Washrooms in offices, stations and schools need a touch-free electric hand dryer that hangs on the wall and blows fast, warm, HEPA-filtered air. Paper towels fill bins, and people object to unfiltered washroom air being blown on their hands. Users need to see where to hold their hands, even in dim light. The dryer must start and stop by itself.

A busy site uses it about 150 times a day. It is splashed, wiped with disinfectant, knocked and leaned on. Many units will replace older dryers, so it must use the wall anchors already there. The supply cable may come from below or out of the wall behind. A caretaker, not an electrician, changes the filter after switching off the supply.

It sells in the middle of the market: cost matters, but so does looking sound after years of use. We expect to sell 10,000 a year.

| Need | Target or limit |
|---|---|
| Drying time | 15 s or less |
| Air at the hands | warm, at most 55 °C |
| Starting distance below the dryer | installer can set it from 120 to 200 mm |
| Filter | class H13, lasts six months, changed with one hand tool |
| Space on the wall | 220 mm wide, 340 mm high |
| Projection from the wall | 101.6 mm (4 in, accessibility rule) |
| Mass | 4.5 kg at most |
| Wall anchors | 125 mm across, 225 mm up, 1/4 in screws |
| Supply | 220 to 240 V, 1.2 kW at most, earthed |
| Supply cable | three cores, up to 1.5 mm²; holds a 100 N pull |
| Protection | IP24 |
| Person leaning on the top | 200 N, no lasting dent |

# The design

## 101.6 mm decides the layout

The accessibility limit is the hardest number. A mains blower motor strong enough for fast jets is about 110 mm long, with a 76 mm fan shell. Pointed at the wall, it is too long before it has a cover.

| Choice | Alternative | Why it loses |
|---|---|---|
| Motor upright, intake on top | Motor lying across the width | Seat, motor and inlet take 136 mm and the filter chamber 83 mm. That is 30 mm more than the 189 mm inside. |
| Filter above the motor | Filter at the underside | It would be the first thing that splash meets. |
| Brushed motor | Brushless motor | It needs a rectifier and inverter; a brushed one runs from the mains through one triac. Brush wear stays open. |
| Stainless cover, 1.21 mm | ABS cover, 3 mm | Going by E × t³, the ABS wall has less than a fifth of the stiffness. |
| Cover on hooks, two screws | Screws only | The caretaker would hold the cover while driving them. |

So everything stacks upright: jets, duct, heater, motor, filter. In depth, the wall plate's front face is 3.3 mm from the wall, then come a 2.2 mm gap, the 93 mm blower flange, a 1.3 mm gap and the front sheet: 101 mm.

## Air: two jets and what feeds them

Two slots of 33 × 3 mm, set in a shallow V, give 194 mm². At 89 m/s they pass 17.3 l/s. The jets need ½ × 1.2 × 89² = 4.75 kPa.

- **Intake:** 24 slots in the underside total 602 mm², 3.1 times the jets. The air enters at 29 m/s, which costs about 0.5 kPa.
- **Filter:** 0.27 m² of pleated H13 medium, in a cassette 54 mm high, runs at 0.064 m/s. I estimate 0.4 kPa when clean. A 20 mm cassette would hold 0.1 m², run at 0.17 m/s and cost 1 kPa.
- **Motor:** 5.7 kPa × 17.3 l/s is 99 W of air power. A 500 W motor is a reasonable start.

A 500 W heater warms this flow by 24 K. With the motor's heat the rise is up to 48 K, so the duct runs near 70 °C in a warm room. The jets then mix with room air before they reach the hands.

## Holding a 29,000 rpm motor without metal contact

The motor stands on a 6 mm rubber pad and wears a rubber sleeve over its fan shell. Closing the two housings squeezes pad and sleeve lip by 0.6 mm each, with an estimated 225 N. The lip also seals the high-pressure side from the inlet. Ears on the shell sit in rubber tabs, which take the starting torque. Gussets carry the squeeze from the upper housing's dome to its four screws.

## Heat beside plastic

The coil runs at about 300 °C. The outlet below it is glass-filled PPS. The lower housing, which surrounds the coil's upper half at 12 mm, is glass-filled nylon. Moving air alone would not protect it once the fan stops, so mica stands between them: a 0.3 mm sleeve round the coil and a 1 mm sheet, 2.5 mm under the motor's seat. The sleeve's feet sit in the notches of the heater's cards. These alone would let it slide sideways, so two tongues on the upright card pass through its walls. The sheet lies in the sleeve's slots. A thermostat (95 °C) and a thermal fuse (142 °C) are in series with the coil. The heater has no switch of its own, so these two protect it if the fan stops.

## A cover that a caretaker can lift off

The cover is pushed on 4.5 mm high and let down. Two hooks drop into slots in the wall plate, and a 180 mm rail lip stands on the plate and dams water running down the wall. Two screws from below pull lugs down on the plate's foot. Their toothed washers lock them and help earth the cover.

The filter lifts 8 mm and comes out forwards. Its foam edge, squeezed from 3 to 2.2 mm, seals either way up. The cable notch is open at the rear, so the cable stays when the cover leaves.

Splash entering the intake meets the plate's foot, whose slots lie between the cover's rows.

## Sensing and switching

An infrared emitter and receiver look down through the underside. A controller fires the triac and lights a chevron low on the front. Two trimmers, reached by screwdriver through the underside, set air speed and range. A stick-on seal then closes their holes in the cover. The control board hangs in the intake air, so it is potted and replaced as a module.

## Materials and processes at 10,000 a year

| Pieces | Material | Process and what it asks |
|---|---|---|
| Cover body | 304 stainless | Laser and two bends; no blanking die to pay for |
| Cover top, bottom | 304 stainless | Pressed, the top with a shallow rim; pierced from outside, burrs inward |
| Hook rail, lugs | 304 stainless | Progressive die, spot welded; a jig holds the lugs true to the cover's rear edge |
| Base plate, brackets | Galvanised steel | Progressive die; reliefs beside lanced tabs |
| Housings | PA6-GF30 V0 | Moulded; 2 mm walls, 1° draft |
| Outlet | PPS-GF40 | Moulded; the core forms the air slots |
| Cable clamp | PA6-GF30 V0 | Moulded |
| Filter tray, control tray, sensor case | ABS V0 | Moulded |
| Lens | Frosted PC | Moulded |
| Motor sleeve, cable edging | EPDM | Compression moulded |
| Pad, gasket, shield, sensor windows, trimmer seal | EPDM, foam, PC | Steel-rule die |
| Three boards | FR4 | Etched, placed, soldered |

Bought: motor with fan, heater with cut-outs, mica sleeve and sheet, filter cassette, triac and heat sink, terminal strip, grommets with steel sleeves, clinch nuts, push-on connectors, earth lug, potting resin, screws and washers.

The 1.21 mm sheet is also a mass decision: in 2 mm sheet the cover would gain about 1.1 kg and break the 4.5 kg limit.

## Order of assembly

1. Press the nuts into the lugs. Weld lugs, rail, top, body and bottom into one cover; grind, brush and passivate. Fit lens and cable edging.
2. Lay the pad in the lower housing, add the sleeved motor and screw down the upper housing.
3. Seat the heater in the outlet and clamp the outlet under the housing with its bracket.
4. Add the potted control module, sensor and lamps, then shield, terminal strip and cable clamp.
5. Press nuts, grommets and steel sleeves into the base plate, screw this unit to it and connect the earth.
6. Fit gasket, filter tray and filter. Test, then hang the cover and drive its two screws. The trimmer seal goes loose in the box; the installer sets the trimmers and sticks it on.

## Check against the brief

| Target | Verdict |
|---|---|
| 15 s drying | To be tested |
| Warm, 55 °C at most | To be tested at the hands |
| Start at 120 to 200 mm | To be tested; one trimmer sets the range |
| H13 filter, one tool | Tool met: two screws, one security hexagon key. Class to be tested, at 0.064 m/s. A 20 mm cassette would run at 0.17 m/s, fast for H13 medium, and leave 39 mm of height free; the 54 mm one uses 34 mm of that for 2.7 times the medium, and the other 5 mm let the cover be lifted off |
| Six months | To be tested; 150 uses of 15 s a day draw about 7,000 m³ through the filter |
| 220 × 340 mm | Met: 191.4 × 335 mm, with the cable edging's 1 mm lip; 339.5 mm while the cover is lifted off |
| 101.6 mm projection | To be tested: 101 mm with the cover pressed to a flat wall. The cover screws have 0.25 mm of play in the foot's 5.5 mm holes and the hooks have 0.3 mm, which leaves 0.3 mm for errors in the cover and its lugs, whose tolerances have yet to be added up. Holes of 6.5 mm would give 0.75 mm of play, more than the 0.6 mm to spare |
| 4.5 kg | To be weighed: about 4.4 kg, with estimated masses for bought units. The 54 mm cassette, with the height that it adds to cover and plate, accounts for 0.27 kg of it |
| Anchors | Met at nominal size: 125 × 225 mm, 6.6 mm bore. That leaves the screws about 0.12 mm of play to each side; how much more the grommets give on old, inexact anchors has to be tried |
| Supply | Earthed. Power not yet shown: 500 + 500 W at 230 V make about 1.09 kW at 240 V, and the tolerances of motor and heater must fit into the 0.11 kW left |
| Cable size and entry | To be tested with the thickest cables: the clamp opens to 9.7 mm, and the grommet below has a 10 mm bore, in a 14 mm hole in the foot; the 8 mm bore of the wall screws' grommets would stop them. A 20 mm knockout serves a cable from behind |
| 100 N cable pull | To be tested |
| IP24 | To be tested; the two 4 mm trimmer holes line up through cover and foot, and open they would give splash a straight way up. A flat stick-on seal closes both holes in the cover once the trimmers are set; a plug would catch on the outlet when the cover comes off |
| 200 N on the top | To be tested; the sheet alone may yield near this load, and the rail doubles it only from 15 to 77 mm off the wall. The stress under an elbow in the middle has to be worked out, and a rib added there if it is too high |
| Disinfectant, knocks, years of use | Not shown: chlorine can pit 304 and some cleaners craze PC. The buyer must name the cleaners, for trials on cover and lens; knocks need an impact test |
| Starts and stops by itself, seen in dim light | To be tested on sensor and chevron, once there is firmware |
| Cost | Not costed; parts, tooling and assembly must be priced before release |

Weak spots, all still open:

- About 9% of the air may leak at the upper joint and the lead notches, by estimate. The blower must make this up, and a clogged filter cuts the flow further. Its curve must be checked at 19 l/s, and the notches sealed if it falls short.
- The pad is squeezed only 10%; the loosest units will have less. The play of motor, rubber and housings must be summed, and the pad thickened if the squeeze can vanish.
- The nylon near the coil needs a temperature test behind its mica, also with the fan stopped.
- Brush life is unproven, and the controller's firmware is still to be written. The brushes run about 230 hours a year; the motor's maker must state their life, and the buyer the years expected.

design.py (build123d, millimetres) builds the pieces and their assembly, and ends with product, the parts list, where each made piece names the folder of its shop programs. Its other words: bodies: what moves as one, the first standing still; joins: how the copies of a body hold; joints: a tree, each at 0 in the pose drawn; flexible: thin and springy; cables: drawn only; order: each copy with the way it comes from, and how far; show: about six seconds of the product at work; stands: false if it is held, hung or bolted down; mounted: what a wall, door or bench holds; in_place: wound, tied or threaded where it sits; yearly: how many are made in a year; spec: the ratings, loads, sizes and flows of such a product. Part 1 of 2:

FILE: design.py
"""High speed hand dryer with HEPA filter, 230 V 1 kW. Depths count from the wall, on which the cover's rear edge lies, heights from its underside."""
from math import radians, tan

from build123d import *


# Cover
WIDTH, HEIGHT, DEPTH = 191.4, 334, 101
T, BEND_R = 1.21, 1.5
EDGE_R = BEND_R + T
CHEVRON_W, CHEVRON_RISE, CHEVRON_BAND, CHEVRON_Z = 23, 10, 5, 8
LENS_T = 1.5
# Underside
SLOT_L, SLOT_W, NOZZLE_X, NOZZLE_Y, NOZZLE_TURN = 33, 3, 24, -82, 8
WINDOW_Y = -63
INTAKE_PITCH, INTAKE_ROWS = 9, {-13.5: 8, -27.5: 9, -41.5: 8}
TRIMMERS = [(-27, -32), (-27, -23)]  # air speed, sensor range
SEATS, SEAT_D, SEAT_H, SEAT_HOLE = [(-70.5, -25), (70.5, -25)], 15, 2.5, 11.5
ENTRY, NOTCH_W, LIP = (52, -14), 18, 1
# The cover is pushed to the wall RAISE high and let down on its hooks; its screws pull its lugs down on the plate's foot
RAIL_L, RAIL_W, RAIL_H, HOOK_W, HOOK_L, HOOK_LEAN, HOOK_SLOT, HOOK_PLAY = 180, 62, 6, 24, 4, 15, 3.2, 0.3
RAISE, FLOOR_Z, LUG_W = HOOK_L + 0.5, 6.5, 20  # the raised bottom passes under FLOOR_Z
# Base plate
PLATE_T, PLATE_W, WALL_SLEEVE_L = 1.52, 184, 5  # the wall screws tighten on the sleeves, which squeeze each grommet by 0.5
PLATE_BACK = (PLATE_T - WALL_SLEEVE_L) / 2
PLATE_FRONT = PLATE_BACK - PLATE_T
FOOT_Z, HEAD_Z = FLOOR_Z + SEAT_H, HEIGHT - T - RAIL_H
WALL_HOLES = [(x, z) for x in (-62.5, 62.5) for z in (22, 247)]  # for 1/4 inch wall screws
GROMMET_HOLE, ENTRY_HOLE = 12, 14  # for the wall screws and for the supply cable
TAB_W, TAB_REACH, TAB_HOLE_Y, SHELF_X, CHEEK_Z, CHEEK_PLAY = 14, 21, -14, 59, 101, 0.3
HOOK_Y, DRIVER_HOLE = TAB_HOLE_Y - (HOOK_SLOT - T) / 2 + HOOK_PLAY, 7
EARTH, EARTH_BOSS_D, EARTH_BOSS_H = (76, 118), 13, 3
KNOCKOUT, KNOCKOUT_D, KNOCKOUT_H = (72, 160), 20, 0.8  # takes the installer's 20 mm conduit bush or grommet
COLLAR_H, CLINCH_HOLE = {2.5: 0.9, 3: 1.1}, {4: 5.4, 5: 6.4}  # tapped collars and holes for clinch nuts, by thread
WASHER_T = {4: 0.5, 5: 0.6}  # toothed washers lock the short screws, and bite through to earth the metal
# Blower
WALL, DRAFT, FLANGE, SPIGOT_PLAY, SOCKET_H = 2, 1, 3, 0.3, 4
AXIS_Y, JOINT_Z, RIM_Z, TRAY_Z = -52, 90, 192, 254
TUB_W, TUB_D, TUB_R, POCKET_W, POCKET_D, POCKET_H = 102, 90, 10, 136, 24, 69
TUB_H = RIM_Z - JOINT_Z
TUB_FOOT = -TUB_H * tan(radians(DRAFT))
CASE_SCREWS = [(x, y) for x in (-57, 57) for y in (-24, 24)]
GUSSET_PITCH, GUSSET_SIDE = 10.5, [(60, 0), (60, 4), (48, 7.5), (28, 40)]  # low beside the screw, for the driver
POSTS = [(x, y) for x in (-32, 32) for y in (-14, 14)]
SPIDER_Z, ARM_T, ARM_H, PAD_W, PAD_T, SQUEEZE = 114, 2.5, 18, 36, 6, 0.6  # the pad, 40 Shore A, presses the motor against the sleeve, 50 Shore A
PILOT = {3.5: 3, 4.2: 3.6}  # for thread-forming screws in glass-filled plastic
MOTOR_L, FAN_D, FAN_H, EYE_D, TAIL_D, TAIL_L, EAR_SPAN, EAR_W, BRUSH_SPAN, BRUSH_Z = 110, 76, 34, 30, 20, 3.4, 96, 10, 104, 21
MOTOR_Z = SPIDER_Z + WALL + PAD_T - SQUEEZE
SLEEVE_T, SLEEVE_H, SLEEVE_LIP = 3, 39, 4
SHOULDER = MOTOR_Z + MOTOR_L + SLEEVE_T - SQUEEZE - RIM_Z
NECK_D, PORT_D, GASKET_T, GASKET_GAP = 52, 36, 6, 4
FILTER_L, FILTER_W, FILTER_H, PLENUM, TRAY_H = 160, 62, 54, 8, 15
BAND_T, BAND_GAP, BAND_LAND = 3, 2.2, 2.5  # the filter's foam band, free and in the tray, and the height that squeezes it
PAN_H, DUCT_W, DUCT_D, DUCT_END, OUTLET_EAR_W = 30, 93, 19, 72, 24
CARD_W, CARD_L, CARD_T, COIL_X, COIL_PITCH, COIL_TURNS = 97, 54, 1, 33.5, 9, 5
COIL_END, CUTOUT_X, CUTOUT_Y = COIL_PITCH * COIL_TURNS / 2, 5.5, 12
MICA_W, MICA_D, MICA_H, MICA_R, MICA_T, SHEET_L, SHEET_Z = 92, 77, 24.5, 20, 0.3, 81, 21.5  # the heater's sleeve and sheet
LEAD_W, LEAD_H, HEATER_LEAD_Y = 5, 2.5, -31.5
# Brackets and electrics
WEB_Z, EAR_Z, LEG_X, EAR_X, BRACKET_Y = JOINT_Z - PAN_H - 3, 110, 53.5, 62, (-69.5, -5.5)
LEG_OUT = LEG_X + T
STRIP_Y, STRIP_Z, POLE_PITCH, POLE_H, STRIP_W, STRIP_SEAT, SHIELD_T = -54, 80, 8, 3.4, 16.5, 6.4, 0.5
CLAMP_Y, CLAMP_Z, CLAMP_PITCH, CLAMP_T, CLAMP_RIB = -28, 74, 16, 2.5, 0.8
CABLE_D = 5.5  # a 7 mm cord as the clamp's ribs squeeze it; they close to 4.7 and open to take 9.7; turned over, it closes to 2.5
PCB_T, CONTROL_Y, CONTROL_L, CONTROL_W, CONTROL_H, STANDOFF = 1.6, -31, 100, 46, 13, 5.5
RESIN_H = STANDOFF + PCB_T + 1.5  # the resin covers the copper, and stays under the side windows of the two JST PH sockets
CONTROL_SCREWS, BLADE_H = [(-45.5, -18.5), (45.5, 18.5)], 12
CONTROL_Z = WEB_Z - T - STANDOFF
SINK_X, SINK_Y, TRIAC_HOLE_Z = 38.5, 2, 16.5  # on the control board
TRIAC_LEGS = [(SINK_X - 3, SINK_Y + 2.54), (SINK_X - 8, SINK_Y), (SINK_X - 3, SINK_Y - 2.54)]
SINK_PINS = [(SINK_X + 5.5, SINK_Y - 9.25), (SINK_X + 5.5, SINK_Y + 9.25)]
BLADES = {"L": (37, -17.5), "N": (16, -17.5), "HE1": (9, -17.5), "MO1": (2, -17.5), "HE2": (31, 17.5), "MO2": (38, 17.5)}
SENSOR_SOCKET, LED_SOCKET = (-31, 19), (-45, 8)
HANGER_Y, HANGER_Z, HANGER_TOP, HANGER_SCREWS = -69.5, FLOOR_Z, JOINT_Z - PAN_H - 12.5, [(-34, -63), (34, -63)]
OPTICS_Z, SENSOR_EAR_X, SENSOR_EAR_T, LED_SCREW_X, LED_Y = FLOOR_Z + 11, 25, 2.5, 51, -94.5
SENSOR_L, SENSOR_W, SENSOR_LEDGE, SENSOR_H, SENSOR_WALL, SENSOR_Z = 36, 24, 10, 14, 1.7, FLOOR_Z + 15
SENSOR_EYE_X, SENSOR_EYE_W, WINDOW_T = 8, 4, 0.5
SENSOR_PADS, LED_PADS, WIRE_PITCH = (0, 9), (-50, 8.5), 3.6

UP = (Align.CENTER, Align.CENTER, Align.MIN)
DOWN = (Align.CENTER, Align.CENTER, Align.MAX)
CUT = Mode.SUBTRACT


def folded(*points, t=T):
    """Section of a bent sheet, about its middle line."""
    points, r = [Vector(p) for p in points], BEND_R + t / 2
    with BuildSketch() as section:
        for side in (Side.LEFT, Side.RIGHT):
            with BuildLine():
                end = points[0]
                for a, b, c in zip(points, points[1:], points[2:]):
                    back = r * tan(radians((b - a).get_angle(c - b)) / 2)
                    leg, end = Line(end, b + (a - b).normalized() * back), b + (c - b).normalized() * back
                    TangentArc(leg @ 1, end, tangent=leg % 1)
                Line(end, points[-1])
                offset(amount=t / 2, side=side)
            make_face()
    return section.sketch


def corners(builder, t=T):
    """The corners of a sheet's outline."""
    return builder.edges().filter_by(GeomType.LINE).filter_by(lambda e: abs(e.length - t) < 1e-3)


def level(builder, *heights):
    """The edges that lie flat at these heights."""
    return [e for e in builder.edges().filter_by(Plane.XY) if any(abs(e.center().Z - z) < 1e-3 for z in heights)]


def collar(thread):
    """A tapped collar, standing on the sheet."""
    Cylinder((thread + T) / 2, COLLAR_H[thread], align=UP)
    Cylinder(thread / 2, 2 * T + 1, mode=CUT)


def dish(d, h, mode=Mode.ADD):
    """One side of an emboss with walls at 45 degrees."""
    Cone(d / 2 + h, d / 2, h, align=UP, mode=mode)


def pilots(points, screw, z, depth):
    """Cored holes for thread-forming screws, from their mouths at z."""
    with BuildPart() as pins:
        with BuildSketch(Plane.XY.offset(z)):
            with Locations(points):
                Circle(PILOT[screw] / 2 + 0.05)
        extrude(amount=depth, taper=0.6)
    return pins.part


def chevron(play=0):
    with BuildSketch() as mark:
        half = CHEVRON_W / 2
        Polygon((0, 0), (half, CHEVRON_RISE), (half, CHEVRON_RISE + CHEVRON_BAND), (0, CHEVRON_BAND),
                (-half, CHEVRON_RISE + CHEVRON_BAND), (-half, CHEVRON_RISE), align=None)
        if play:
            offset(amount=-play, kind=Kind.INTERSECTION)
    return mark.sketch


def intake():
    """Air slots, and the holes through which a screwdriver reaches the trimmers."""
    slots = [((k - (n - 1) / 2) * INTAKE_PITCH, y) for y, n in INTAKE_ROWS.items() for k in range(n)]
    with BuildSketch() as openings:
        with Locations([p for p in slots if p != (TRIMMERS[0][0], (TRIMMERS[0][1] + TRIMMERS[1][1]) / 2)]):
            SlotOverall(9, 3, rotation=90)
        with Locations(TRIMMERS):
            Circle(2)
    return openings.sketch


def baffle():
    """The foot's slots lie between the rows of the intake, so that no splash has a straight way up."""
    rows = list(INTAKE_ROWS)
    slots = [(k * 1.5 * INTAKE_PITCH, (a + b) / 2) for a, b in zip(rows, rows[1:]) for k in range(-2, 3)]
    with BuildSketch() as openings:
        with Locations([p for p in slots if p[0] != TRIMMERS[0][0]]):
            SlotOverall(10, 3)
        with Locations(TRIMMERS):
            Circle(2)
    return openings.sketch


def nozzles(grow, y=NOZZLE_Y):
    with BuildSketch() as pair:
        for s in (-1, 1):
            with Locations((s * NOZZLE_X, y)):
                SlotOverall(SLOT_L + 2 * grow, SLOT_W + 2 * grow, rotation=s * NOZZLE_TURN)
    return pair.sketch


def tub(grow, pockets=False):
    """Plan of the air duct round the motor."""
    with BuildSketch() as plan:
        RectangleRounded(TUB_W + 2 * grow, TUB_D + 2 * grow, TUB_R + grow)
        if pockets:
            RectangleRounded(POCKET_W + 2 * grow, POCKET_D + 2 * grow, 5 + grow)
    return plan.sketch


def cap(inset, skirt):
    """The cover's top as a solid, down from z = EDGE_R - inset."""
    with BuildPart() as solid:
        with Locations((0, -DEPTH + inset, EDGE_R - inset)):
            Box(WIDTH - 2 * inset, DEPTH + skirt, skirt, align=(Align.CENTER, Align.MIN, Align.MAX))
        rear, lower = solid.faces().sort_by(Axis.Y)[-1], solid.faces().sort_by(Axis.Z)[0]
        fillet(solid.edges() - rear.edges() - lower.edges(), EDGE_R - inset)
    return solid.part


def make_cover_body():
    x, y = (WIDTH - T) / 2, -DEPTH + T / 2
    with BuildPart() as body:
        extrude(folded((-x, 0), (-x, y), (x, y), (x, 0)), HEIGHT - EDGE_R, dir=(0, 0, 1))
        with BuildSketch(Plane.XZ.offset(DEPTH)):
            with Locations((0, CHEVRON_Z)):
                add(chevron())
        extrude(amount=-T, mode=CUT)
    return body.part


def make_cover_top():
    with BuildPart() as top:
        add(cap(0, 10))
        add(cap(T, 10), mode=CUT)
        Box(WIDTH, DEPTH, EDGE_R, align=(Align.CENTER, Align.MAX, Align.MIN), mode=Mode.INTERSECT)
    return top.part


def make_cover_bottom():
    with BuildPart() as bottom:
        with BuildSketch() as plan:
            Rectangle(WIDTH - 2 * T, DEPTH - T, align=(Align.CENTER, Align.MAX))
            with Locations((ENTRY[0], 0)):
                SlotCenterToCenter(-2 * ENTRY[1], NOTCH_W, rotation=90, mode=CUT)
            fillet(plan.vertices().group_by(Axis.Y)[0] + plan.vertices().group_by(Axis.Y)[-1], BEND_R)
            add([intake(), nozzles(3.5)], mode=CUT)
            with Locations((0, WINDOW_Y)):
                RectangleRounded(28, 10, 2, mode=CUT)
        extrude(amount=T)
        with Locations(SEATS):
            with Locations((0, 0, T)):
                dish(SEAT_D, SEAT_H)
            dish(SEAT_D, SEAT_H, CUT)
            Hole(SEAT_HOLE / 2)
    return bottom.part


def make_hook_rail():  # stiffens the top; its rear lip stands on the plate's head and dams splash
    lean = tan(radians(HOOK_LEAN))  # the hooks lean toward the wall: they find their slots, and draw the cover back
    knee, tip = (-(RAIL_H - T / 2) * lean, -T / 2), (HOOK_L * lean, -RAIL_H - HOOK_L)
    with BuildPart() as rail:
        extrude(Plane.YZ * folded((-RAIL_W, -9), (-RAIL_W, -T / 2), knee, tip), RAIL_L / 2, both=True)
        with BuildSketch(Plane((0, 0, -RAIL_H), (1, 0, 0), (0, 1, lean))):
            with Locations((0, -T / 2 * lean)):
                Rectangle(RAIL_L, 2 * HOOK_L, align=(Align.CENTER, Align.MIN))
                with GridLocations(2 * SHELF_X, 0, 2, 1):
                    Trapezoid(HOOK_W, 2 * HOOK_L, 90 - HOOK_LEAN, align=(Align.CENTER, Align.MIN), mode=CUT)
        extrude(amount=T, both=True, mode=CUT)
        fillet(corners(rail), 1)
    return rail.part


def make_cover_lug():  # reaches over the plate's foot and carries a nut
    top = FOOT_Z + PLATE_T - T / 2
    with BuildPart() as lug:
        extrude(Plane.YZ * folded((-28, T / 2), (-11.5, T / 2), (-11.5, top), (7, top)), LUG_W / 2, both=True)
        fillet(corners(lug), 2)
        Hole(CLINCH_HOLE[5] / 2)
    return lug.part


def make_lens():
    with BuildPart() as lens:
        with BuildSketch():  # glue flange
            with Locations((0, (CHEVRON_RISE + CHEVRON_BAND) / 2)):
                RectangleRounded(CHEVRON_W + 12, CHEVRON_RISE + CHEVRON_BAND + 10, 3)
        extrude(amount=-LENS_T, taper=DRAFT)
        extrude(chevron(0.25), T, dir=(0, 0, 1))
    return lens.part


def make_trimmer_seal():  # adhesive film, which fits between the intake's slots
    with BuildPart() as seal:
        with BuildSketch():
            RectangleRounded(11, 17, 3)
        extrude(amount=-0.3)
    return seal.part


def make_cable_protector():  # its groove is 0.4 narrower than the sheet, and grips it
    with BuildPart() as edging:
        for grow, z, h, mode in ((5, -LIP, T + 2 * LIP, Mode.ADD), (5, 0.2, T - 0.4, CUT), (0, 0, T, Mode.ADD), (-4, -LIP, T + 2 * LIP, CUT)):
            with BuildSketch(Plane.XY.offset(z)):
                SlotCenterToCenter(-2 * ENTRY[1], NOTCH_W + grow, rotation=90)
            extrude(amount=h, mode=mode)
        split(bisect_by=Plane.XZ.offset(0.5))
    return edging.part


def lanced_tabs():
    """Where the four tabs bear: z points out of that face, y toward the wall."""
    shelves = [Plane((s * SHELF_X, 0, RIM_Z - FLANGE), (1, 0, 0), (0, 0, 1)) for s in (-1, 1)]
    cheeks = [Plane((s * (LEG_OUT + CHEEK_PLAY), 0, CHEEK_Z), (0, 0, s), (-s, 0, 0)) for s in (-1, 1)]
    return shelves, cheeks


def make_base_plate():
    t, y = PLATE_T, PLATE_BACK - PLATE_T / 2
    shelves, cheeks = lanced_tabs()
    root = -t - BEND_R - 2
    with BuildPart() as tab:
        extrude(Plane.YZ * folded((y, root), (y, -t / 2), (-TAB_REACH, -t / 2), t=t), TAB_W / 2, both=True)
        fillet(corners(tab, t).group_by(Axis.Y)[0], 2)
    with BuildPart() as window:
        with BuildSketch(Plane.XZ):
            with Locations((0, root)):
                RectangleRounded(TAB_W + 4, TAB_REACH + PLATE_BACK + 4.5, 1, align=(Align.CENTER, Align.MIN))
                Rectangle(TAB_W + 4, 2, mode=CUT)
            with Locations((0, root + 2)), GridLocations(TAB_W + 2, 0, 2, 1):  # bend reliefs
                SlotOverall(4, 2, rotation=90)
        extrude(amount=5)
    with BuildPart() as plate:
        extrude(Plane.YZ * folded((-51, FOOT_Z + t / 2), (y, FOOT_Z + t / 2), (y, HEAD_Z - t / 2), (-TAB_REACH, HEAD_Z - t / 2), t=t), PLATE_W / 2, both=True)
        with Locations((0, -53, FOOT_Z)), GridLocations(PLATE_W, 0, 2, 1):  # leaves the tongue
            Box(PLATE_W - 84, 40, 10, mode=CUT)
        fillet(corners(plate, t), 2)
        with Locations(shelves + cheeks):
            add(window.part, mode=CUT)
            add(tab.part)
        with BuildSketch(Plane.XY.offset(FOOT_Z)):
            add(baffle())
            with Locations(ENTRY):
                Circle(ENTRY_HOLE / 2)
            with Locations(SEATS):  # close to the screws, whose play adds to the projection
                Circle(5.5 / 2)
            with Locations((CONTROL_SCREWS[0][0], CONTROL_Y - CONTROL_SCREWS[0][1])):
                Circle(DRIVER_HOLE / 2)
        extrude(amount=t, mode=CUT)
        with BuildSketch(Plane.XY.offset(HEAD_Z)):  # slots for the hooks, widened for a driver over the shelf screws
            with Locations((-SHELF_X, TAB_HOLE_Y), (SHELF_X, TAB_HOLE_Y)):
                SlotCenterToCenter(HOOK_W + 1, HOOK_SLOT)
                Circle(DRIVER_HOLE / 2)
        extrude(amount=-t, mode=CUT)
        with Locations(shelves), Locations((0, TAB_HOLE_Y)):
            Hole(CLINCH_HOLE[4] / 2, t)
        with Locations(cheeks), Locations((0, TAB_HOLE_Y)):
            Hole(4.5 / 2, t)
        for face, mode in ((PLATE_FRONT, Mode.ADD), (PLATE_BACK, CUT)):
            with Locations(Plane.XZ.offset(-face)):
                with Locations(EARTH):
                    dish(EARTH_BOSS_D, EARTH_BOSS_H, mode)
                with Locations(KNOCKOUT):
                    Cylinder(KNOCKOUT_D / 2, KNOCKOUT_H, align=UP, mode=mode)
        with BuildSketch(Plane.XZ):
            with Locations(WALL_HOLES):
                Circle(GROMMET_HOLE / 2)
            with Locations(EARTH):
                Circle(CLINCH_HOLE[4] / 2)
        extrude(amount=10, mode=CUT)
    return plate.part


def make_filter_tray():
    rim = BAND_GAP + 2.4
    with BuildPart() as tray:
        for grow, radius, low, high, flare, mode in (
                (-3, 2 + WALL, 0, PLENUM - WALL, DRAFT, Mode.ADD), (rim, 2 + rim, PLENUM - WALL, TRAY_H, DRAFT, Mode.ADD),
                (-3 - WALL, 2, WALL, PLENUM, DRAFT, CUT), (BAND_GAP, 2 + BAND_GAP, PLENUM, TRAY_H, DRAFT, CUT),
                (BAND_GAP, 2 + BAND_GAP, PLENUM + BAND_LAND, TRAY_H, 15, CUT)):  # the last leads the filter in
            with BuildSketch(Plane.XY.offset(low)):
                RectangleRounded(FILTER_L + 2 * grow, FILTER_W + 2 * grow, radius)
            extrude(amount=high - low, taper=-flare, mode=mode)
        fillet(level(tray, 0, WALL), 1)
        with BuildSketch():  # centres the gasket
            Circle(PORT_D / 2 + 1.8)
        extrude(amount=-3, taper=DRAFT)
        with BuildSketch(Plane.XY.offset(-3)):
            Circle(PORT_D / 2)
        extrude(amount=3 + WALL, taper=-DRAFT, mode=CUT)
        with Locations(POSTS):
            Hole(3.8 / 2)
    return tray.part


def make_gasket():
    with BuildPart() as gasket:
        Cylinder(NECK_D / 2, GASKET_T, align=UP)
        Hole(PORT_D / 2 + 2)
    return gasket.part

def make_upper_housing():
    bore, neck_top, post_top = FAN_D / 2 + SLEEVE_T, TRAY_Z - GASKET_GAP - RIM_Z, TRAY_Z - RIM_Z
    ears = Locations((0, CASE_SCREWS[0][1]), (0, CASE_SCREWS[1][1]))
    with BuildPart() as housing:
        with BuildSketch():  # two gussets from the dome to each screw keep the rim shut
            with ears, GridLocations(0, GUSSET_PITCH, 1, 2):
                Rectangle(POCKET_W, WALL)
        extrude(amount=SHOULDER, taper=DRAFT / 2)
        with BuildSketch(Plane.XZ):
            Polygon(*GUSSET_SIDE, *[(-x, z) for x, z in reversed(GUSSET_SIDE)], align=None)
        extrude(amount=TUB_D, both=True, mode=Mode.INTERSECT)
        with BuildSketch():
            add(tub(1.5, True))
            with ears:
                RectangleRounded(2 * CASE_SCREWS[-1][0] + 10, GUSSET_PITCH + 3.5, 2)
        extrude(amount=FLANGE)
        fillet(housing.edges(Select.NEW), WALL / 4)
        with BuildSketch():  # spigot
            add(tub(-WALL - SPIGOT_PLAY, True))
            add(tub(-WALL - SPIGOT_PLAY - 1.3, True), mode=CUT)
            with Locations((POCKET_W / 2, 0)):
                Rectangle(10, LEAD_W, mode=CUT)
        extrude(amount=-2.5)
        for wall, mode in ((WALL, Mode.ADD), (0, CUT)):
            with BuildSketch():
                Circle(bore + wall)
            extrude(amount=SHOULDER + wall, taper=DRAFT, mode=mode)
            with BuildSketch():  # pockets for the sleeve's tabs
                RectangleRounded(EAR_SPAN + 8 + 2 * wall, EAR_W + 6.5 + 2 * wall, 1 + wall)
            extrude(amount=11 + wall, taper=DRAFT, mode=mode)
            with BuildSketch(Plane.XY.offset(SHOULDER)):
                Circle(NECK_D / 2 - WALL + wall)
            extrude(amount=neck_top - SHOULDER - WALL + wall, taper=DRAFT, mode=mode)
        fillet(level(housing, SHOULDER, SHOULDER + WALL, neck_top - WALL), 1)
        with BuildSketch(Plane.XY.offset(neck_top)):  # spoked inlet
            Circle(PORT_D / 2)
            Circle(4, mode=CUT)
            for angle in (0, 60, 120):
                Rectangle(PORT_D, 1.6, rotation=angle, mode=CUT)
        extrude(amount=-WALL, mode=CUT)
        with BuildSketch(Plane.XY.offset(post_top)):
            with Locations(POSTS):
                Circle(3.5)
        extrude(amount=SHOULDER + WALL - post_top, taper=-DRAFT)
        add(pilots(POSTS, 3.5, post_top, SHOULDER + WALL - post_top), mode=CUT)
        with Locations(CASE_SCREWS):
            Hole(3.8 / 2)
    return housing.part


def make_motor_sleeve():  # as moulded, 2% small: stretched over the fan shell it fills the housing's bore
    bore = (FAN_D - 1.6) / 2
    with BuildPart() as sleeve:
        with BuildSketch():
            Circle(bore + SLEEVE_T)
        extrude(amount=SLEEVE_H, taper=DRAFT)
        fillet(level(sleeve, SLEEVE_H), 1.5)
        Box(EAR_SPAN + 6, EAR_W + 6, 7, align=UP)
        Box(EAR_SPAN + 0.4, EAR_W, 4, align=UP, mode=CUT)  # takes the motor's ears
        Cylinder(bore, SLEEVE_H - SLEEVE_T, align=UP, mode=CUT)
        Hole(bore - SLEEVE_LIP)  # the lip seals the fan shell to the housing's shoulder
    return sleeve.part


def make_motor_pad():
    with BuildPart() as pad:
        with BuildSketch():
            RectangleRounded(PAD_W, PAD_W, 3)
            Circle(TAIL_D / 2 - 0.3, mode=CUT)  # grips the bearing boss
        extrude(amount=PAD_T)
    return pad.part

def make_lower_housing():
    spider, ear, seat = SPIDER_Z - RIM_Z, EAR_Z + FLANGE - RIM_Z, PAD_W + 0.4
    with BuildPart() as housing:
        with BuildSketch():
            add(tub(1.5, True))
            RectangleRounded(2 * SHELF_X + 11, TUB_D + 3, 5)
        extrude(amount=-FLANGE)
        for inset, depth, mode in ((0, TUB_H, Mode.ADD), (WALL, -spider, CUT)):
            with BuildSketch():
                add(tub(-inset))
            extrude(amount=-depth, taper=DRAFT, mode=mode)
            with BuildSketch():  # pockets for the brush holders
                RectangleRounded(POCKET_W - 2 * inset, POCKET_D - 2 * inset, 5 - inset)
            extrude(amount=inset - POCKET_H, taper=DRAFT, mode=mode)
        with BuildSketch(Plane.XY.offset(-TUB_H)):
            add(tub(TUB_FOOT - WALL))
        extrude(amount=TUB_H + spider, taper=DRAFT / 2, mode=CUT)
        with BuildSketch(Plane.XY.offset(spider)):  # motor seat between two beams
            with GridLocations(seat + ARM_T, 0, 2, 1):
                Rectangle(ARM_T, TUB_D - 5)
            Rectangle(seat + ARM_T, seat + 2 * ARM_T)
        extrude(amount=ARM_H, taper=DRAFT)
        with BuildSketch(Plane.XY.offset(spider + WALL)):
            RectangleRounded(seat, seat, 3)
        extrude(amount=ARM_H - WALL, taper=-DRAFT, mode=CUT)
        Hole(TAIL_D / 2 + 2)
        with BuildSketch(Plane.XY.offset(ear)):
            with GridLocations(2 * EAR_X, 0, 2, 1):
                Circle(4.2)
        extrude(amount=-ear - POCKET_H, taper=-DRAFT)
        add(pilots([(-EAR_X, 0), (EAR_X, 0)], 4.2, ear, -ear - POCKET_H), mode=CUT)
        with BuildSketch(Plane.XY.offset(-FLANGE)):
            with Locations(CASE_SCREWS):
                Circle(3.7)
        extrude(amount=-8, taper=DRAFT)
        add(pilots(CASE_SCREWS, 3.5, 0, -FLANGE - 8), mode=CUT)
        with Locations((0, TAB_HOLE_Y - AXIS_Y)), GridLocations(2 * SHELF_X, 0, 2, 1):
            Hole(4.5 / 2)
        with Locations((POCKET_W / 2, 0)):  # ways out for the motor and heater leads
            Box(10, LEAD_W, FLANGE, align=DOWN, mode=CUT)
        with Locations((TUB_W / 2, HEATER_LEAD_Y, -TUB_H)):
            Box(12, LEAD_W, LEAD_H, align=UP, mode=CUT)
    return housing.part


def make_outlet():
    duct_y, boss, ear = NOZZLE_Y - AXIS_Y, HANGER_TOP - JOINT_Z, EAR_Z - JOINT_Z
    bosses = [(x, y - AXIS_Y) for x, y in HANGER_SCREWS]
    with BuildPart() as outlet:
        with BuildSketch(Plane.XY.offset(-WALL)):  # socket for the lower housing
            add(tub(TUB_FOOT + SPIGOT_PLAY + WALL))
        extrude(amount=WALL + ear + FLANGE, taper=-DRAFT)
        with BuildSketch(Plane.XY.offset(ear)):  # two ears, which the bracket's screws clamp to the housing
            RectangleRounded(2 * EAR_X + 12, OUTLET_EAR_W - 2, 5)
        extrude(amount=FLANGE, taper=DRAFT)
        extrude(tub(TUB_FOOT + SPIGOT_PLAY), ear + FLANGE, taper=-DRAFT, mode=CUT)
        with BuildSketch(Plane.XY.offset(SOCKET_H)):  # leaves an arm under each ear
            with GridLocations(0, TUB_D + OUTLET_EAR_W, 1, 2):
                Rectangle(POCKET_W, TUB_D)
        extrude(amount=ear, taper=-DRAFT, mode=CUT)
        with GridLocations(2 * EAR_X, 0, 2, 1):
            Hole(4.8 / 2)
        for inset, mode in ((0, Mode.ADD), (WALL, CUT)):
            with BuildSketch():
                add(tub(TUB_FOOT - inset))
            extrude(amount=inset - PAN_H, taper=DRAFT, mode=mode)
            with BuildSketch(Plane.XY.offset(inset - PAN_H)):
                with Locations((0, duct_y)):
                    RectangleRounded(DUCT_W - 2 * inset, DUCT_D - 2 * inset, 5 - inset)
            extrude(amount=PAN_H - DUCT_END, taper=DRAFT, mode=mode)
            with BuildSketch(Plane.XY.offset(FLOOR_Z - JOINT_Z)):
                add(nozzles(WALL - inset, duct_y))
            extrude(amount=JOINT_Z - FLOOR_Z - DUCT_END + inset, taper=-5, mode=mode)
        fillet(level(outlet, WALL - PAN_H), 1)
        Box(CARD_W + 0.4, CARD_L + 0.4, CARD_T, align=DOWN, mode=CUT)  # the heater's seat
        with Locations((TUB_W / 2, HEATER_LEAD_Y)):
            Box(12, LEAD_W, SOCKET_H, align=UP, mode=CUT)
        with BuildSketch(Plane.XY.offset(boss)):
            with Locations(bosses):
                Circle(3.5)
        extrude(amount=-boss - PAN_H, taper=-DRAFT)
        add(pilots(bosses, 3.5, boss, 0.4 - boss - PAN_H), mode=CUT)
    return outlet.part


def make_outlet_bracket():
    x, ear, (front, rear) = LEG_X + T / 2, EAR_Z - WEB_Z - T / 2, BRACKET_Y
    right, left = Plane((LEG_X, 0, -WEB_Z), (0, 0, 1), (-1, 0, 0)), Plane((-LEG_X, 0, -WEB_Z), (0, 0, 1), (1, 0, 0))
    with BuildPart() as bracket:
        extrude(Plane.XZ.offset(-rear) * folded((-EAR_X - 7, ear), (-x, ear), (-x, -T / 2), (x, -T / 2), (x, ear), (EAR_X + 7, ear)), rear - front, dir=(0, -1, 0))
        with Locations((0, front)):  # room for the outlet's bosses
            Box(2 * HANGER_SCREWS[1][0] + 10, 25, 10, mode=CUT)
        fillet(corners(bracket), 2)
        with Locations((0, AXIS_Y)), GridLocations(2 * EAR_X, 0, 2, 1):
            Hole(4.5 / 2)
        with Locations([(x, CONTROL_Y - y) for x, y in CONTROL_SCREWS]):
            collar(3)
        with Locations(right.location * Pos(CHEEK_Z, TAB_HOLE_Y), left.location * Pos(CHEEK_Z, -TAB_HOLE_Y)):
            Cylinder(CLINCH_HOLE[4] / 2, 2 * T + 1, mode=CUT)
        with Locations(right.location * Pos(CLAMP_Z, CLAMP_Y)), GridLocations(0, CLAMP_PITCH, 1, 2):
            collar(3)
        with Locations(right.location * Pos(STRIP_Z, STRIP_Y)), GridLocations(0, POLE_PITCH, 1, 2):
            collar(2.5)
    return bracket.part


def make_sensor_bracket():
    top, front, screw_z = HANGER_TOP - HANGER_Z - T / 2, LED_Y - HANGER_Y + T / 2, OPTICS_Z - HANGER_Z
    with BuildPart() as bracket:
        extrude(Plane.YZ * folded((12, top), (-T / 2, top), (-T / 2, T / 2), (front, T / 2), (front, 18)), LED_SCREW_X + 5, both=True)
        with BuildSketch(Plane.YZ):  # room for the nozzles
            Polygon((1, -1), (1, 5), (-5, 5), (-5, 20), (-30, 20), (-30, -1), align=None)
        extrude(amount=LED_SCREW_X - 5, both=True, mode=CUT)
        with Locations((0, 0, 16)), GridLocations(104, 0, 2, 1):
            Box(20, 30, 50, align=UP, mode=CUT)
        fillet(corners(bracket), 1.5)
        with Locations([(x, y - HANGER_Y, top) for x, y in HANGER_SCREWS]):
            Hole(3.8 / 2, T)
        with Locations(Plane.XZ.offset(T)), Locations((-SENSOR_EAR_X, screw_z), (SENSOR_EAR_X, screw_z)):
            collar(3)
        with Locations(Plane.ZX.offset(front + T / 2)), Locations((screw_z, -LED_SCREW_X), (screw_z, LED_SCREW_X)):
            collar(3)
    return bracket.part


def make_cable_clamp():  # an insulating bar without feet: its screws press two ribs into any cord, round or flat
    length = CLAMP_PITCH + 8
    with BuildPart() as clamp:
        with BuildSketch():
            RectangleRounded(length, 11, 2)
        extrude(amount=CLAMP_T, taper=DRAFT)
        with BuildSketch(Plane.XY.offset(CLAMP_T)):  # stiffeners beside the screws' heads
            with GridLocations(0, 8.6, 1, 2):
                SlotOverall(length - 3, 1.8)
        extrude(amount=3, taper=DRAFT)
        with BuildSketch():
            with GridLocations(0, 5, 1, 2):
                SlotOverall(CLAMP_PITCH - 4, 1.6)
        extrude(amount=-CLAMP_RIB, taper=20)
        with GridLocations(CLAMP_PITCH, 0, 2, 1):
            Hole(3.4 / 2)
    return clamp.part


def make_shield():  # lies behind the terminal strip, and lines the bracket under the cord
    with BuildPart() as shield:
        with BuildSketch():
            RectangleRounded(28, 46, 2)
            with GridLocations(POLE_PITCH, 0, 2, 1):
                Circle(1.5, mode=CUT)
            with Locations((CLAMP_Y - STRIP_Y, CLAMP_Z - STRIP_Z)):
                with Locations((-3, 0)):
                    RectangleRounded(CLAMP_PITCH + 16, 26, 2)
                with GridLocations(CLAMP_PITCH, 0, 2, 1):
                    Circle(3.4 / 2, mode=CUT)
        extrude(amount=SHIELD_T)
    return shield.part


def make_control_tray():
    with BuildPart() as tray:
        for wall, z, mode in ((WALL, 0, Mode.ADD), (0, WALL, CUT)):
            with BuildSketch(Plane.XY.offset(z)):
                RectangleRounded(CONTROL_L + 1 + 2 * wall, CONTROL_W + 1 + 2 * wall, 1.5 + wall)
            extrude(amount=CONTROL_H - z, taper=-DRAFT, mode=mode)
        fillet(level(tray, 0, WALL), 1)
        with BuildSketch(Plane.XY.offset(WALL)):  # the board rests on these until the resin has set
            with Locations((-8, -19), (-8, 19), *[(x, -y) for x, y in CONTROL_SCREWS]):
                SlotOverall(6, 1.4, rotation=90)
        extrude(amount=STANDOFF - WALL, taper=DRAFT)
        with BuildSketch(Plane.XY.offset(WALL)):  # the screws' bosses stand clear of the resin
            with Locations(CONTROL_SCREWS):
                Circle(3.4)
        extrude(amount=CONTROL_H - WALL, taper=DRAFT)
        with BuildSketch(Plane.XY.offset(CONTROL_H)):
            with Locations(CONTROL_SCREWS):
                Circle(3.3 / 2)
        extrude(amount=-CONTROL_H, taper=-DRAFT, mode=CUT)
    return tray.part


def make_sensor_case():
    wall, ears = SENSOR_WALL, (0, SENSOR_Z - OPTICS_Z)
    with BuildPart() as case:
        with BuildSketch():
            with Locations(ears):
                SlotCenterToCenter(2 * SENSOR_EAR_X, 8)
        extrude(amount=SENSOR_EAR_T)
        for grow, z, taper, mode in ((wall, 0, DRAFT / 2, Mode.ADD), (0, wall, -DRAFT / 2, CUT)):
            with BuildSketch(Plane.XY.offset(z)):
                RectangleRounded(SENSOR_L + 0.6 + 2 * grow, SENSOR_W + 0.6 + 2 * grow, 1 + grow)
            extrude(amount=SENSOR_H - z, taper=taper, mode=mode)
        fillet(level(case, wall), 0.6)
        with BuildSketch(Plane.XY.offset(wall)):  # ribs carry the board; the middle one screens the receiver from the emitter
            with GridLocations(SENSOR_L - 1, 16, 2, 2):
                Rectangle(3.5, 1.4)
            Rectangle(1.4, SENSOR_W + 2)
        extrude(amount=SENSOR_LEDGE - wall, taper=DRAFT / 2)
        with BuildSketch():  # the screen goes on outside, between the two windows
            with Locations((0, SENSOR_W / 2 + wall)):
                Rectangle(1.8, 2.6)
        extrude(amount=SENSOR_H, taper=DRAFT / 2)
        with BuildSketch(Plane.XY.offset(3)):  # a narrow opening for each eye hides the lit part of the cover from the receiver
            with Locations((0, SENSOR_W / 2 + 1)), GridLocations(2 * SENSOR_EYE_X, 0, 2, 1):
                Rectangle(SENSOR_EYE_W, 6)
        extrude(amount=SENSOR_H, taper=-DRAFT, mode=CUT)
        with Locations(ears), GridLocations(2 * SENSOR_EAR_X, 0, 2, 1):
            Hole(3.4 / 2)
    return case.part


def make_sensor_window():  # dark film that passes infrared, one for each eye
    with BuildPart() as window:
        with BuildSketch():
            RectangleRounded(13, SENSOR_H, 1)
        extrude(amount=WINDOW_T)
    return window.part


def make_control_board():
    with BuildPart() as board:
        with BuildSketch():
            RectangleRounded(CONTROL_L, CONTROL_W, 2)
            with Locations([(x * CONTROL_L / 2, x * CONTROL_W / 2) for x in (-1, 1)]):  # room for the tray's bosses
                RectangleRounded(16.6, 16.6, 3, mode=CUT)
            with Locations(TRIAC_LEGS + SINK_PINS):
                Circle(1.2 / 2, mode=CUT)
        extrude(amount=PCB_T)
    return board.part


def make_sensor_board():
    with BuildPart() as board:
        with BuildSketch():
            RectangleRounded(SENSOR_L, SENSOR_W, 2)
        extrude(amount=PCB_T)
    return board.part


def make_led_board():
    with BuildPart() as board:
        with BuildSketch():
            RectangleRounded(2 * LED_SCREW_X + 10, 22, 2)
            with GridLocations(2 * LED_SCREW_X, 0, 2, 1):
                Circle(3.2 / 2, mode=CUT)
        extrude(amount=PCB_T)
    return board.part


# Bought units and standard parts
def make_motor():
    shell = MOTOR_L - FAN_H
    with BuildPart() as motor:
        Cylinder(TAIL_D / 2, TAIL_L, align=DOWN)
        for w, d, r, z, h in ((PAD_W - 4, PAD_W - 4, 4, 0, 26), (44, 40, 12, 26, 42), (58, 50, 10, 34, 26), (40, 30, 8, 68, shell - 68)):
            with BuildSketch(Plane.XY.offset(z)):  # rear frame, field coils, stator, front frame
                RectangleRounded(w, d, r)
            extrude(amount=h)
        with Locations((0, 0, BRUSH_Z)):
            Box(BRUSH_SPAN, 12, 12)
        with Locations((0, 0, shell)):
            Cylinder(FAN_D / 2, FAN_H, align=UP)
            Box(EAR_SPAN, EAR_W, 2, align=UP)
            with Locations((0, 0, 1)):
                Cylinder(FAN_D / 2 - 1, FAN_H - 2, align=UP, mode=CUT)
            with PolarLocations(29, 10):  # the air leaves over the windings
                Hole(6, 1)
            Cylinder(12, 19, align=UP)  # front bearing
        with Locations((0, 0, MOTOR_L)):
            Hole(EYE_D / 2, 1)
            Hole(4.03, FAN_H)
    return motor.part


def make_fan():
    with BuildPart() as fan:
        with Locations((0, 0, MOTOR_L - FAN_H + 0.1)):
            Cylinder(4, FAN_H - 4, align=UP)
        with Locations((0, 0, MOTOR_L - 3)):
            Cylinder(FAN_D / 2 - 5, 1, align=UP)
            Cylinder(EYE_D / 2, 1, align=UP, mode=CUT)
        with Locations((0, 0, MOTOR_L - 13)):
            Cylinder(FAN_D / 2 - 5, 1, align=UP)
        with BuildSketch(Plane.XY.offset(MOTOR_L - 12)):
            with PolarLocations(22, 9):
                Rectangle(21, 0.8, rotation=35)
        extrude(amount=9)
        with BuildSketch(Plane.XY.offset(MOTOR_L - 12)):
            RegularPolygon(6.5, 6, major_radius=False)
        extrude(amount=5)
    return fan.part


def make_heater_cards():
    with BuildPart() as cards:
        with BuildSketch():
            Rectangle(CARD_W, CARD_L)
            with Locations([((-1) ** k * CARD_W / 2, k * COIL_PITCH / 2 - COIL_END) for k in range(2 * COIL_TURNS + 1)]):
                Rectangle(35, 5, mode=CUT)
            with GridLocations(38, 0, 2, 1):
                Rectangle(16, CARD_L - 12, mode=CUT)
        extrude(amount=CARD_T)
        with BuildSketch(Plane.YZ):
            Rectangle(CARD_L, 28)
            with Locations((0, 7)):  # two tongues, which pass through the sleeve and hold it
                Rectangle(SHEET_L, 10)
            with Locations([((k + 0.5) * COIL_PITCH / 2 - COIL_END, (-1) ** k * 14) for k in range(2 * COIL_TURNS)]):
                Rectangle(5, 10, mode=CUT)
        extrude(amount=CARD_T / 2, both=True)
    return cards.part


def make_heater_coil():
    turns = [(COIL_X * sx, COIL_PITCH * (k + share) - COIL_END, 11.2 * sz) for k in range(COIL_TURNS)
             for sx, sz, share in ((1, 1, 0), (-1, 1, 0.5), (-1, -1, 0.5), (1, -1, 1))]
    with BuildPart() as coil:
        with BuildLine() as path:
            FilletPolyline((COIL_X, -COIL_END, 0), *turns, (COIL_X, COIL_END, 0), radius=10)
        with BuildSketch(Plane(path.line @ 0, z_dir=path.line % 0)):
            Circle(1.8)
        sweep(path=path.line)
    return coil.part


def make_heater_cutouts():
    with BuildPart() as cutouts:
        with Locations((CUTOUT_X, CUTOUT_Y, CARD_T)):
            Box(7, 14, 4, align=UP)  # thermostat
        with Locations((CUTOUT_X, -CUTOUT_Y, CARD_T)):
            Box(4, 14, 4, align=UP)  # thermal fuse
    return cutouts.part


def make_heater_sheet():  # keeps the coil's heat from the motor's seat and its beams
    with BuildPart() as sheet:
        with BuildSketch():
            Rectangle(PAD_W + 10, PAD_W + 10)
            with GridLocations(PAD_W + 0.4 + ARM_T, 0, 2, 1):
                Rectangle(8, SHEET_L)
        extrude(amount=CARD_T)
    return sheet.part


def make_heater_sleeve():  # stands on the cards with its feet in their notches, is held by their tongues, and carries the sheet in its slots
    with BuildPart() as sleeve:
        with BuildSketch():
            RectangleRounded(MICA_W, MICA_D, MICA_R)
            RectangleRounded(MICA_W - 2 * MICA_T, MICA_D - 2 * MICA_T, MICA_R - MICA_T, mode=CUT)
        extrude(amount=MICA_H)
        with Locations((MICA_W / 2, HEATER_LEAD_Y)):  # way out for the leads
            Box(30, 9, 4, align=UP, mode=CUT)
        add(make_heater_cards(), mode=CUT)
        with Locations((0, 0, SHEET_Z)):
            add(make_heater_sheet(), mode=CUT)
    return sleeve.part


def make_filter_frame():
    with BuildPart() as frame:
        with BuildSketch():
            RectangleRounded(FILTER_L, FILTER_W, 2)
            Rectangle(FILTER_L - 12, FILTER_W - 12, mode=CUT)
        extrude(amount=FILTER_H)
    return frame.part


def make_filter_band():  # full height, so that the filter seals either way up
    with BuildPart() as band:
        with BuildSketch():
            RectangleRounded(FILTER_L + 2 * BAND_T, FILTER_W + 2 * BAND_T, 2 + BAND_T)
            RectangleRounded(FILTER_L, FILTER_W, 2, mode=CUT)
        extrude(amount=FILTER_H)
    return band.part


def make_filter_pleats():
    with BuildPart() as pleats:
        with BuildSketch():
            with GridLocations(4, 0, 37, 1):
                Rectangle(0.8, FILTER_W - 12)
        extrude(amount=FILTER_H - 1)
    return pleats.part


def make_triac():
    with BuildPart() as triac:
        with Locations((SINK_X, SINK_Y, 4)):
            Box(4.5, 10, 9, align=(Align.MAX, Align.CENTER, Align.MIN))
            Box(1.3, 10, 15.5, align=(Align.MAX, Align.CENTER, Align.MIN))
        with Locations([(x, y, 4.5) for x, y in TRIAC_LEGS]):
            Box(0.5, 0.8, 7.5, align=DOWN)
        with Locations((*TRIAC_LEGS[1], 4.25)):  # the middle leg is cranked forward, for creepage
            Box(4, 0.8, 0.5, align=(Align.MIN, Align.CENTER, Align.CENTER))
        with Locations(Plane.YZ.offset(SINK_X)), Locations((SINK_Y, TRIAC_HOLE_Z)):
            Hole(3.6 / 2)
    return triac.part


def make_heat_sink():
    with BuildPart() as sink:
        with BuildSketch():
            with Locations((SINK_X, SINK_Y)):
                Rectangle(3, 20, align=(Align.MIN, Align.CENTER))
                with GridLocations(0, 18.5 / 3, 1, 4):
                    Rectangle(10.5, 1.5, align=(Align.MIN, Align.CENTER))
        extrude(amount=25)
        with Locations(SINK_PINS):
            Cylinder(0.5, 3, align=DOWN)
        with Locations(Plane.YZ.offset(SINK_X)), Locations((SINK_Y, TRIAC_HOLE_Z)):
            Hole(3 / 2)
    return sink.part


def make_terminal_strip():
    with BuildPart() as strip:
        Box(3 * POLE_PITCH - 3, 5.1, 2.5, align=UP)
        with GridLocations(POLE_PITCH, 0, 3, 1):
            Box(POLE_PITCH - 1, STRIP_W, STRIP_SEAT, align=UP)
            with GridLocations(0, 8.4, 1, 2):
                Cylinder(3.05, 13, align=UP)
                with Locations((0, 0, 13)):
                    Hole(2.25, 13 - POLE_H)
            with Locations((0, 0, POLE_H)):
                Cylinder(2.23, STRIP_W, rotation=(90, 0, 0), mode=CUT)
        with GridLocations(POLE_PITCH, 0, 2, 1):
            Hole(2.7 / 2)
    return strip.part


def make_terminal_pole():
    with BuildPart() as pole:
        with Locations((0, 0, POLE_H)):
            Cylinder(2.2, STRIP_W - 4, rotation=(90, 0, 0))
            with GridLocations(0, 8.4, 1, 2):
                Cylinder(1.9, 8, align=UP)  # clamp screws
            Cylinder(1.4, STRIP_W, rotation=(90, 0, 0), mode=CUT)
    return pole.part


def make_earth_lug():
    with BuildPart() as lug:
        with BuildSketch():
            Circle(4)
            Rectangle(7, 2.8, align=(Align.MIN, Align.CENTER))
            Circle(4.3 / 2, mode=CUT)
        extrude(amount=0.75)
        with BuildSketch(Plane.YZ.offset(6.2)):
            with Locations((0, 1.7)):
                Circle(1.65)
                Circle(0.9, mode=CUT)
        extrude(amount=10)
    return lug.part

def make_potting():  # as poured round the board; it also flows round the board's small parts
    with BuildPart() as resin:
        with Locations((0, 0, WALL)):
            Box(CONTROL_L + 2, CONTROL_W + 2, RESIN_H - WALL, align=UP)
        add(make_control_tray(), mode=CUT)
        with Locations(CONTROL_SCREWS):
            Hole(2.5)
        with Locations((0, 0, STANDOFF)):
            add(make_control_board(), mode=CUT)
        with Locations((0, 0, STANDOFF + PCB_T)):
            add([make_triac(), make_heat_sink()], mode=CUT)
    return resin.part


def make_push_on():
    with BuildPart() as sleeve:
        for grow, mode in ((0.7, Mode.ADD), (0, CUT)):
            with BuildSketch():
                RectangleRounded(2.9 + 2 * grow, 8 + 2 * grow, 0.1 + grow)
            extrude(amount=12 + grow, mode=mode)
            Cylinder(1.35 + grow, 19, align=UP, mode=mode)
    return sleeve.part


def make_grommet(hole=GROMMET_HOLE):
    with BuildPart() as grommet:
        with Locations((0, 0, 1), (0, 0, -2.5)):
            Cylinder(hole / 2 + 2, 2)
        fillet(grommet.edges(), 0.8)
        Cylinder(hole / 2, 1.5, align=DOWN)
        Hole(hole / 2 - 2)
    return grommet.part


def make_ring(bore, *steps):
    """A washer, sleeve or clinch nut, from steps of (diameter, from z, to z)."""
    with BuildPart() as ring:
        for d, low, high in steps:
            with Locations((0, 0, low)):
                Cylinder(d / 2, high - low, align=UP)
        Hole(bore / 2)
    return ring.part


def make_screw(d, length, head_d, head_h, socket=0):
    with BuildPart() as screw:
        Cylinder(head_d / 2, head_h, align=UP)
        fillet(screw.edges().sort_by(Axis.Z)[-1], 0.6 * head_h)
        Cylinder(d / 2, length, align=DOWN)
        with BuildSketch(Plane.XY.offset(head_h)):
            if socket:
                RegularPolygon(socket / 2, 6, major_radius=False)
            else:
                Rectangle(0.9 * d, 0.2 * d)
                Rectangle(0.2 * d, 0.9 * d)
        extrude(amount=-0.6 * head_h, mode=CUT)
    return screw.part


FLIP, FORWARD, BACKWARD, RIGHT, LEFT = Rot(180, 0, 0), Rot(90, 0, 0), Rot(-90, 0, 0), Rot(0, 90, 0), Rot(0, -90, 0)
LIFT = Pos(0, 0, LIP)  # the cable protector's lip is the lowest point
ON_LEG = RIGHT * Rot(0, 0, 90)
EARTH_Y = PLATE_FRONT - EARTH_BOSS_H
SENSOR_BACK = HANGER_Y + SENSOR_LEDGE + PCB_T

if __name__ == "__main__":
    blower = Pos(0, AXIS_Y)
    control = Pos(0, CONTROL_Y, CONTROL_Z) * FLIP
    sink, tray = control * Pos(0, 0, PCB_T), control * Pos(0, 0, -STANDOFF)
    heater = blower * Pos(0, 0, JOINT_Z - CARD_T)
    strip = Pos(LEG_OUT + SHIELD_T, STRIP_Y, STRIP_Z) * ON_LEG
    clamp = Pos(LEG_OUT + SHIELD_T + CABLE_D + CLAMP_RIB, CLAMP_Y, CLAMP_Z) * ON_LEG
    earth = Pos(EARTH[0], EARTH_Y, EARTH[1]) * FORWARD
    left_tab, right_tab = (Pos(s * (LEG_OUT + CHEEK_PLAY + PLATE_T), TAB_HOLE_Y, CHEEK_Z) * way for s, way in ((-1, LEFT), (1, RIGHT)))
    sensor = Pos(0, HANGER_Y, SENSOR_Z) * BACKWARD
    window = sensor * Pos(0, SENSOR_W / 2 + 0.3 + SENSOR_WALL) * Rot(DRAFT / 2 - 90, 0, 0) * Pos(0, -SENSOR_H / 2)
    grommet, cover_lug, push_on, film = make_grommet(), make_cover_lug(), make_push_on(), make_sensor_window()
    wall_sleeve = make_ring(6.6, (8, -WALL_SLEEVE_L, 0), (18, 0, 1.5))
    clinch4, clinch5 = (make_ring(d, (body, 0, 2), (CLINCH_HOLE[d], -0.9, 0)) for d, body in ((4, 7.9), (5, 8.7)))
    washer4, washer5 = (make_ring(d + 0.3, (2 * d, 0, WASHER_T[d])) for d in (4, 5))
    m3x6, m3x14, m3x16 = (make_screw(3, length, 5.6, 2.4) for length in (6, 14, 16))
    m4x6, m4x8 = make_screw(4, 6, 8, 3.1), make_screw(4, 8, 8, 3.1)
    m2_5x10, m5x8 = make_screw(2.5, 10, 5, 2.1), make_screw(5, 8, 9.5, 2.75, socket=3)
    tap_thin, tap_thick = make_screw(3.5, 13, 6.6, 2.9), make_screw(4.2, 13, 8, 3.5)
    assembly = LIFT * Compound(children=[
        Location() * make_base_plate(),  # Base plate-1
        Location() * make_cover_body(),  # Cover body-1

        Pos(0, 0, HEIGHT - EDGE_R) * make_cover_top(),  # Cover top-1
        Location() * make_cover_bottom(),  # Cover bottom-1
        Pos(0, HOOK_Y, HEIGHT - T) * make_hook_rail(),  # Hook rail-1
        *[Pos(x, y, T) * cover_lug for x, y in SEATS],  # Cover lug
        Pos(0, T - DEPTH, CHEVRON_Z) * FORWARD * make_lens(),  # Lens-1
        Pos(ENTRY[0], 0) * make_cable_protector(),  # Cable protector-1
        Pos(TRIMMERS[0][0], (TRIMMERS[0][1] + TRIMMERS[1][1]) / 2) * make_trimmer_seal(),  # Trimmer seal-1
        *[Pos(x, y, FOOT_Z - WASHER_T[5]) * FLIP * m5x8 for x, y in SEATS],  # Cover screw
        *[Pos(x, y, FOOT_Z) * FLIP * washer5 for x, y in SEATS],  # Cover lock washer
        *[Pos(x, y, FOOT_Z + PLATE_T + T) * clinch5 for x, y in SEATS],  # Cover nut
        *[Pos(x, PLATE_FRONT, z) * FORWARD * grommet for x, z in WALL_HOLES],  # Grommet
        Pos(*ENTRY, FOOT_Z + PLATE_T) * make_grommet(ENTRY_HOLE),  # Cable grommet-1
        *[Pos(x, -WALL_SLEEVE_L, z) * FORWARD * wall_sleeve for x, z in WALL_HOLES],  # Wall sleeve
        earth * Pos(0, 0, -PLATE_T) * FLIP * clinch4,  # Earth nut-1
        earth * washer4,  # Toothed washer-1
        earth * Pos(0, 0, WASHER_T[4]) * Rot(0, 0, -90) * make_earth_lug(),  # Earth lug-1
        earth * Pos(0, 0, 1.25) * m4x6,  # Earth screw-1
        blower * Pos(0, 0, TRAY_Z + PLENUM) * make_filter_frame(),  # Filter frame-1
        blower * Pos(0, 0, TRAY_Z + PLENUM) * make_filter_pleats(),  # Filter pleats-1
        blower * Pos(0, 0, TRAY_Z + PLENUM) * make_filter_band(),  # Filter band-1
        blower * Pos(0, 0, TRAY_Z) * make_filter_tray(),  # Filter tray-1
        *[blower * Pos(x, y, TRAY_Z + WALL) * tap_thin for x, y in POSTS],  # Tray screw
        blower * Pos(0, 0, TRAY_Z - (GASKET_GAP + GASKET_T) / 2) * make_gasket(),  # Gasket-1
        blower * Pos(0, 0, RIM_Z) * make_upper_housing(),  # Upper housing-1
        *[blower * Pos(x, y, RIM_Z + FLANGE) * tap_thin for x, y in CASE_SCREWS],  # Housing screw
        blower * Pos(0, 0, MOTOR_Z + MOTOR_L + SLEEVE_T - SLEEVE_H) * make_motor_sleeve(),  # Motor sleeve-1
        blower * Pos(0, 0, MOTOR_Z) * make_motor(),  # Motor-1
        blower * Pos(0, 0, MOTOR_Z) * make_fan(),  # Fan-1
        blower * Pos(0, 0, SPIDER_Z + WALL) * make_motor_pad(),  # Motor pad-1
        blower * Pos(0, 0, RIM_Z) * make_lower_housing(),  # Lower housing-1
        *[Pos(s * SHELF_X, TAB_HOLE_Y, RIM_Z) * m4x8 for s in (-1, 1)],  # Shelf screw
        *[Pos(s * SHELF_X, TAB_HOLE_Y, RIM_Z - FLANGE - PLATE_T) * FLIP * clinch4 for s in (-1, 1)],  # Shelf nut
        heater * make_heater_cards(),  # Heater cards-1
        heater * make_heater_coil(),  # Heater coil-1
        heater * make_heater_cutouts(),  # Heater cut-outs-1
        heater * make_heater_sleeve(),  # Heater sleeve-1
        heater * Pos(0, 0, SHEET_Z) * make_heater_sheet(),  # Heater sheet-1
        blower * Pos(0, 0, JOINT_Z) * make_outlet(),  # Outlet-1
        Pos(0, 0, WEB_Z) * make_outlet_bracket(),  # Outlet bracket-1
        *[blower * Pos(s * EAR_X, 0, EAR_Z - T) * FLIP * tap_thick for s in (-1, 1)],  # Ear screw
        *[tab * Pos(0, 0, WASHER_T[4]) * m4x6 for tab in (left_tab, right_tab)],  # Leg screw
        left_tab * washer4,  # Toothed washer-2
        right_tab * washer4,  # Toothed washer-3
        *[Pos(s * LEG_X, TAB_HOLE_Y, CHEEK_Z) * way * clinch4 for s, way in ((-1, RIGHT), (1, LEFT))],  # Leg nut
        tray * make_control_tray(),  # Control tray-1
        control * make_control_board(),  # Control board-1
        tray * make_potting(),  # Potting-1
        *[tray * Pos(x, y, RESIN_H) * push_on for x, y in BLADES.values()],  # Push-on
        *[tray * Pos(x, y, CONTROL_H) * m3x16 for x, y in CONTROL_SCREWS],  # Board screw
        sink * make_triac(),  # Triac-1
        sink * make_heat_sink(),  # Heat sink-1
        sink * Pos(SINK_X - 1.3, SINK_Y, TRIAC_HOLE_Z) * LEFT * m3x6,  # Triac screw-1
        Pos(0, HANGER_Y, HANGER_Z) * make_sensor_bracket(),  # Sensor bracket-1
        *[Pos(x, y, HANGER_TOP - T) * FLIP * tap_thin for x, y in HANGER_SCREWS],  # Bracket screw
        sensor * make_sensor_case(),  # Sensor case-1
        *[window * Pos(s * SENSOR_EYE_X, 0) * film for s in (-1, 1)],  # Sensor window
        Pos(0, SENSOR_BACK, SENSOR_Z) * FORWARD * make_sensor_board(),  # Sensor board-1
        *[Pos(s * SENSOR_EAR_X, HANGER_Y + SENSOR_EAR_T, OPTICS_Z) * BACKWARD * m3x6 for s in (-1, 1)],  # Sensor screw
        Pos(0, LED_Y, OPTICS_Z) * FORWARD * make_led_board(),  # LED board-1
        *[Pos(s * LED_SCREW_X, LED_Y - PCB_T, OPTICS_Z) * FORWARD * m3x6 for s in (-1, 1)],  # Front screw
        strip * Pos(0, 0, -SHIELD_T) * make_shield(),  # Shield-1
        strip * make_terminal_strip(),  # Terminal strip-1
        *[strip * place * make_terminal_pole() for place in GridLocations(POLE_PITCH, 0, 3, 1)],  # Terminal pole
        *[strip * Pos(s * POLE_PITCH / 2, 0, STRIP_SEAT) * m2_5x10 for s in (-1, 1)],  # Strip screw
        clamp * make_cable_clamp(),  # Cable clamp-1
        *[clamp * Pos(s * CLAMP_PITCH / 2, 0, CLAMP_T) * m3x14 for s in (-1, 1)],  # Clamp screw
    ])


def made(folder, material, finish):
    return {"folder": folder, "material": material, "finish": finish}
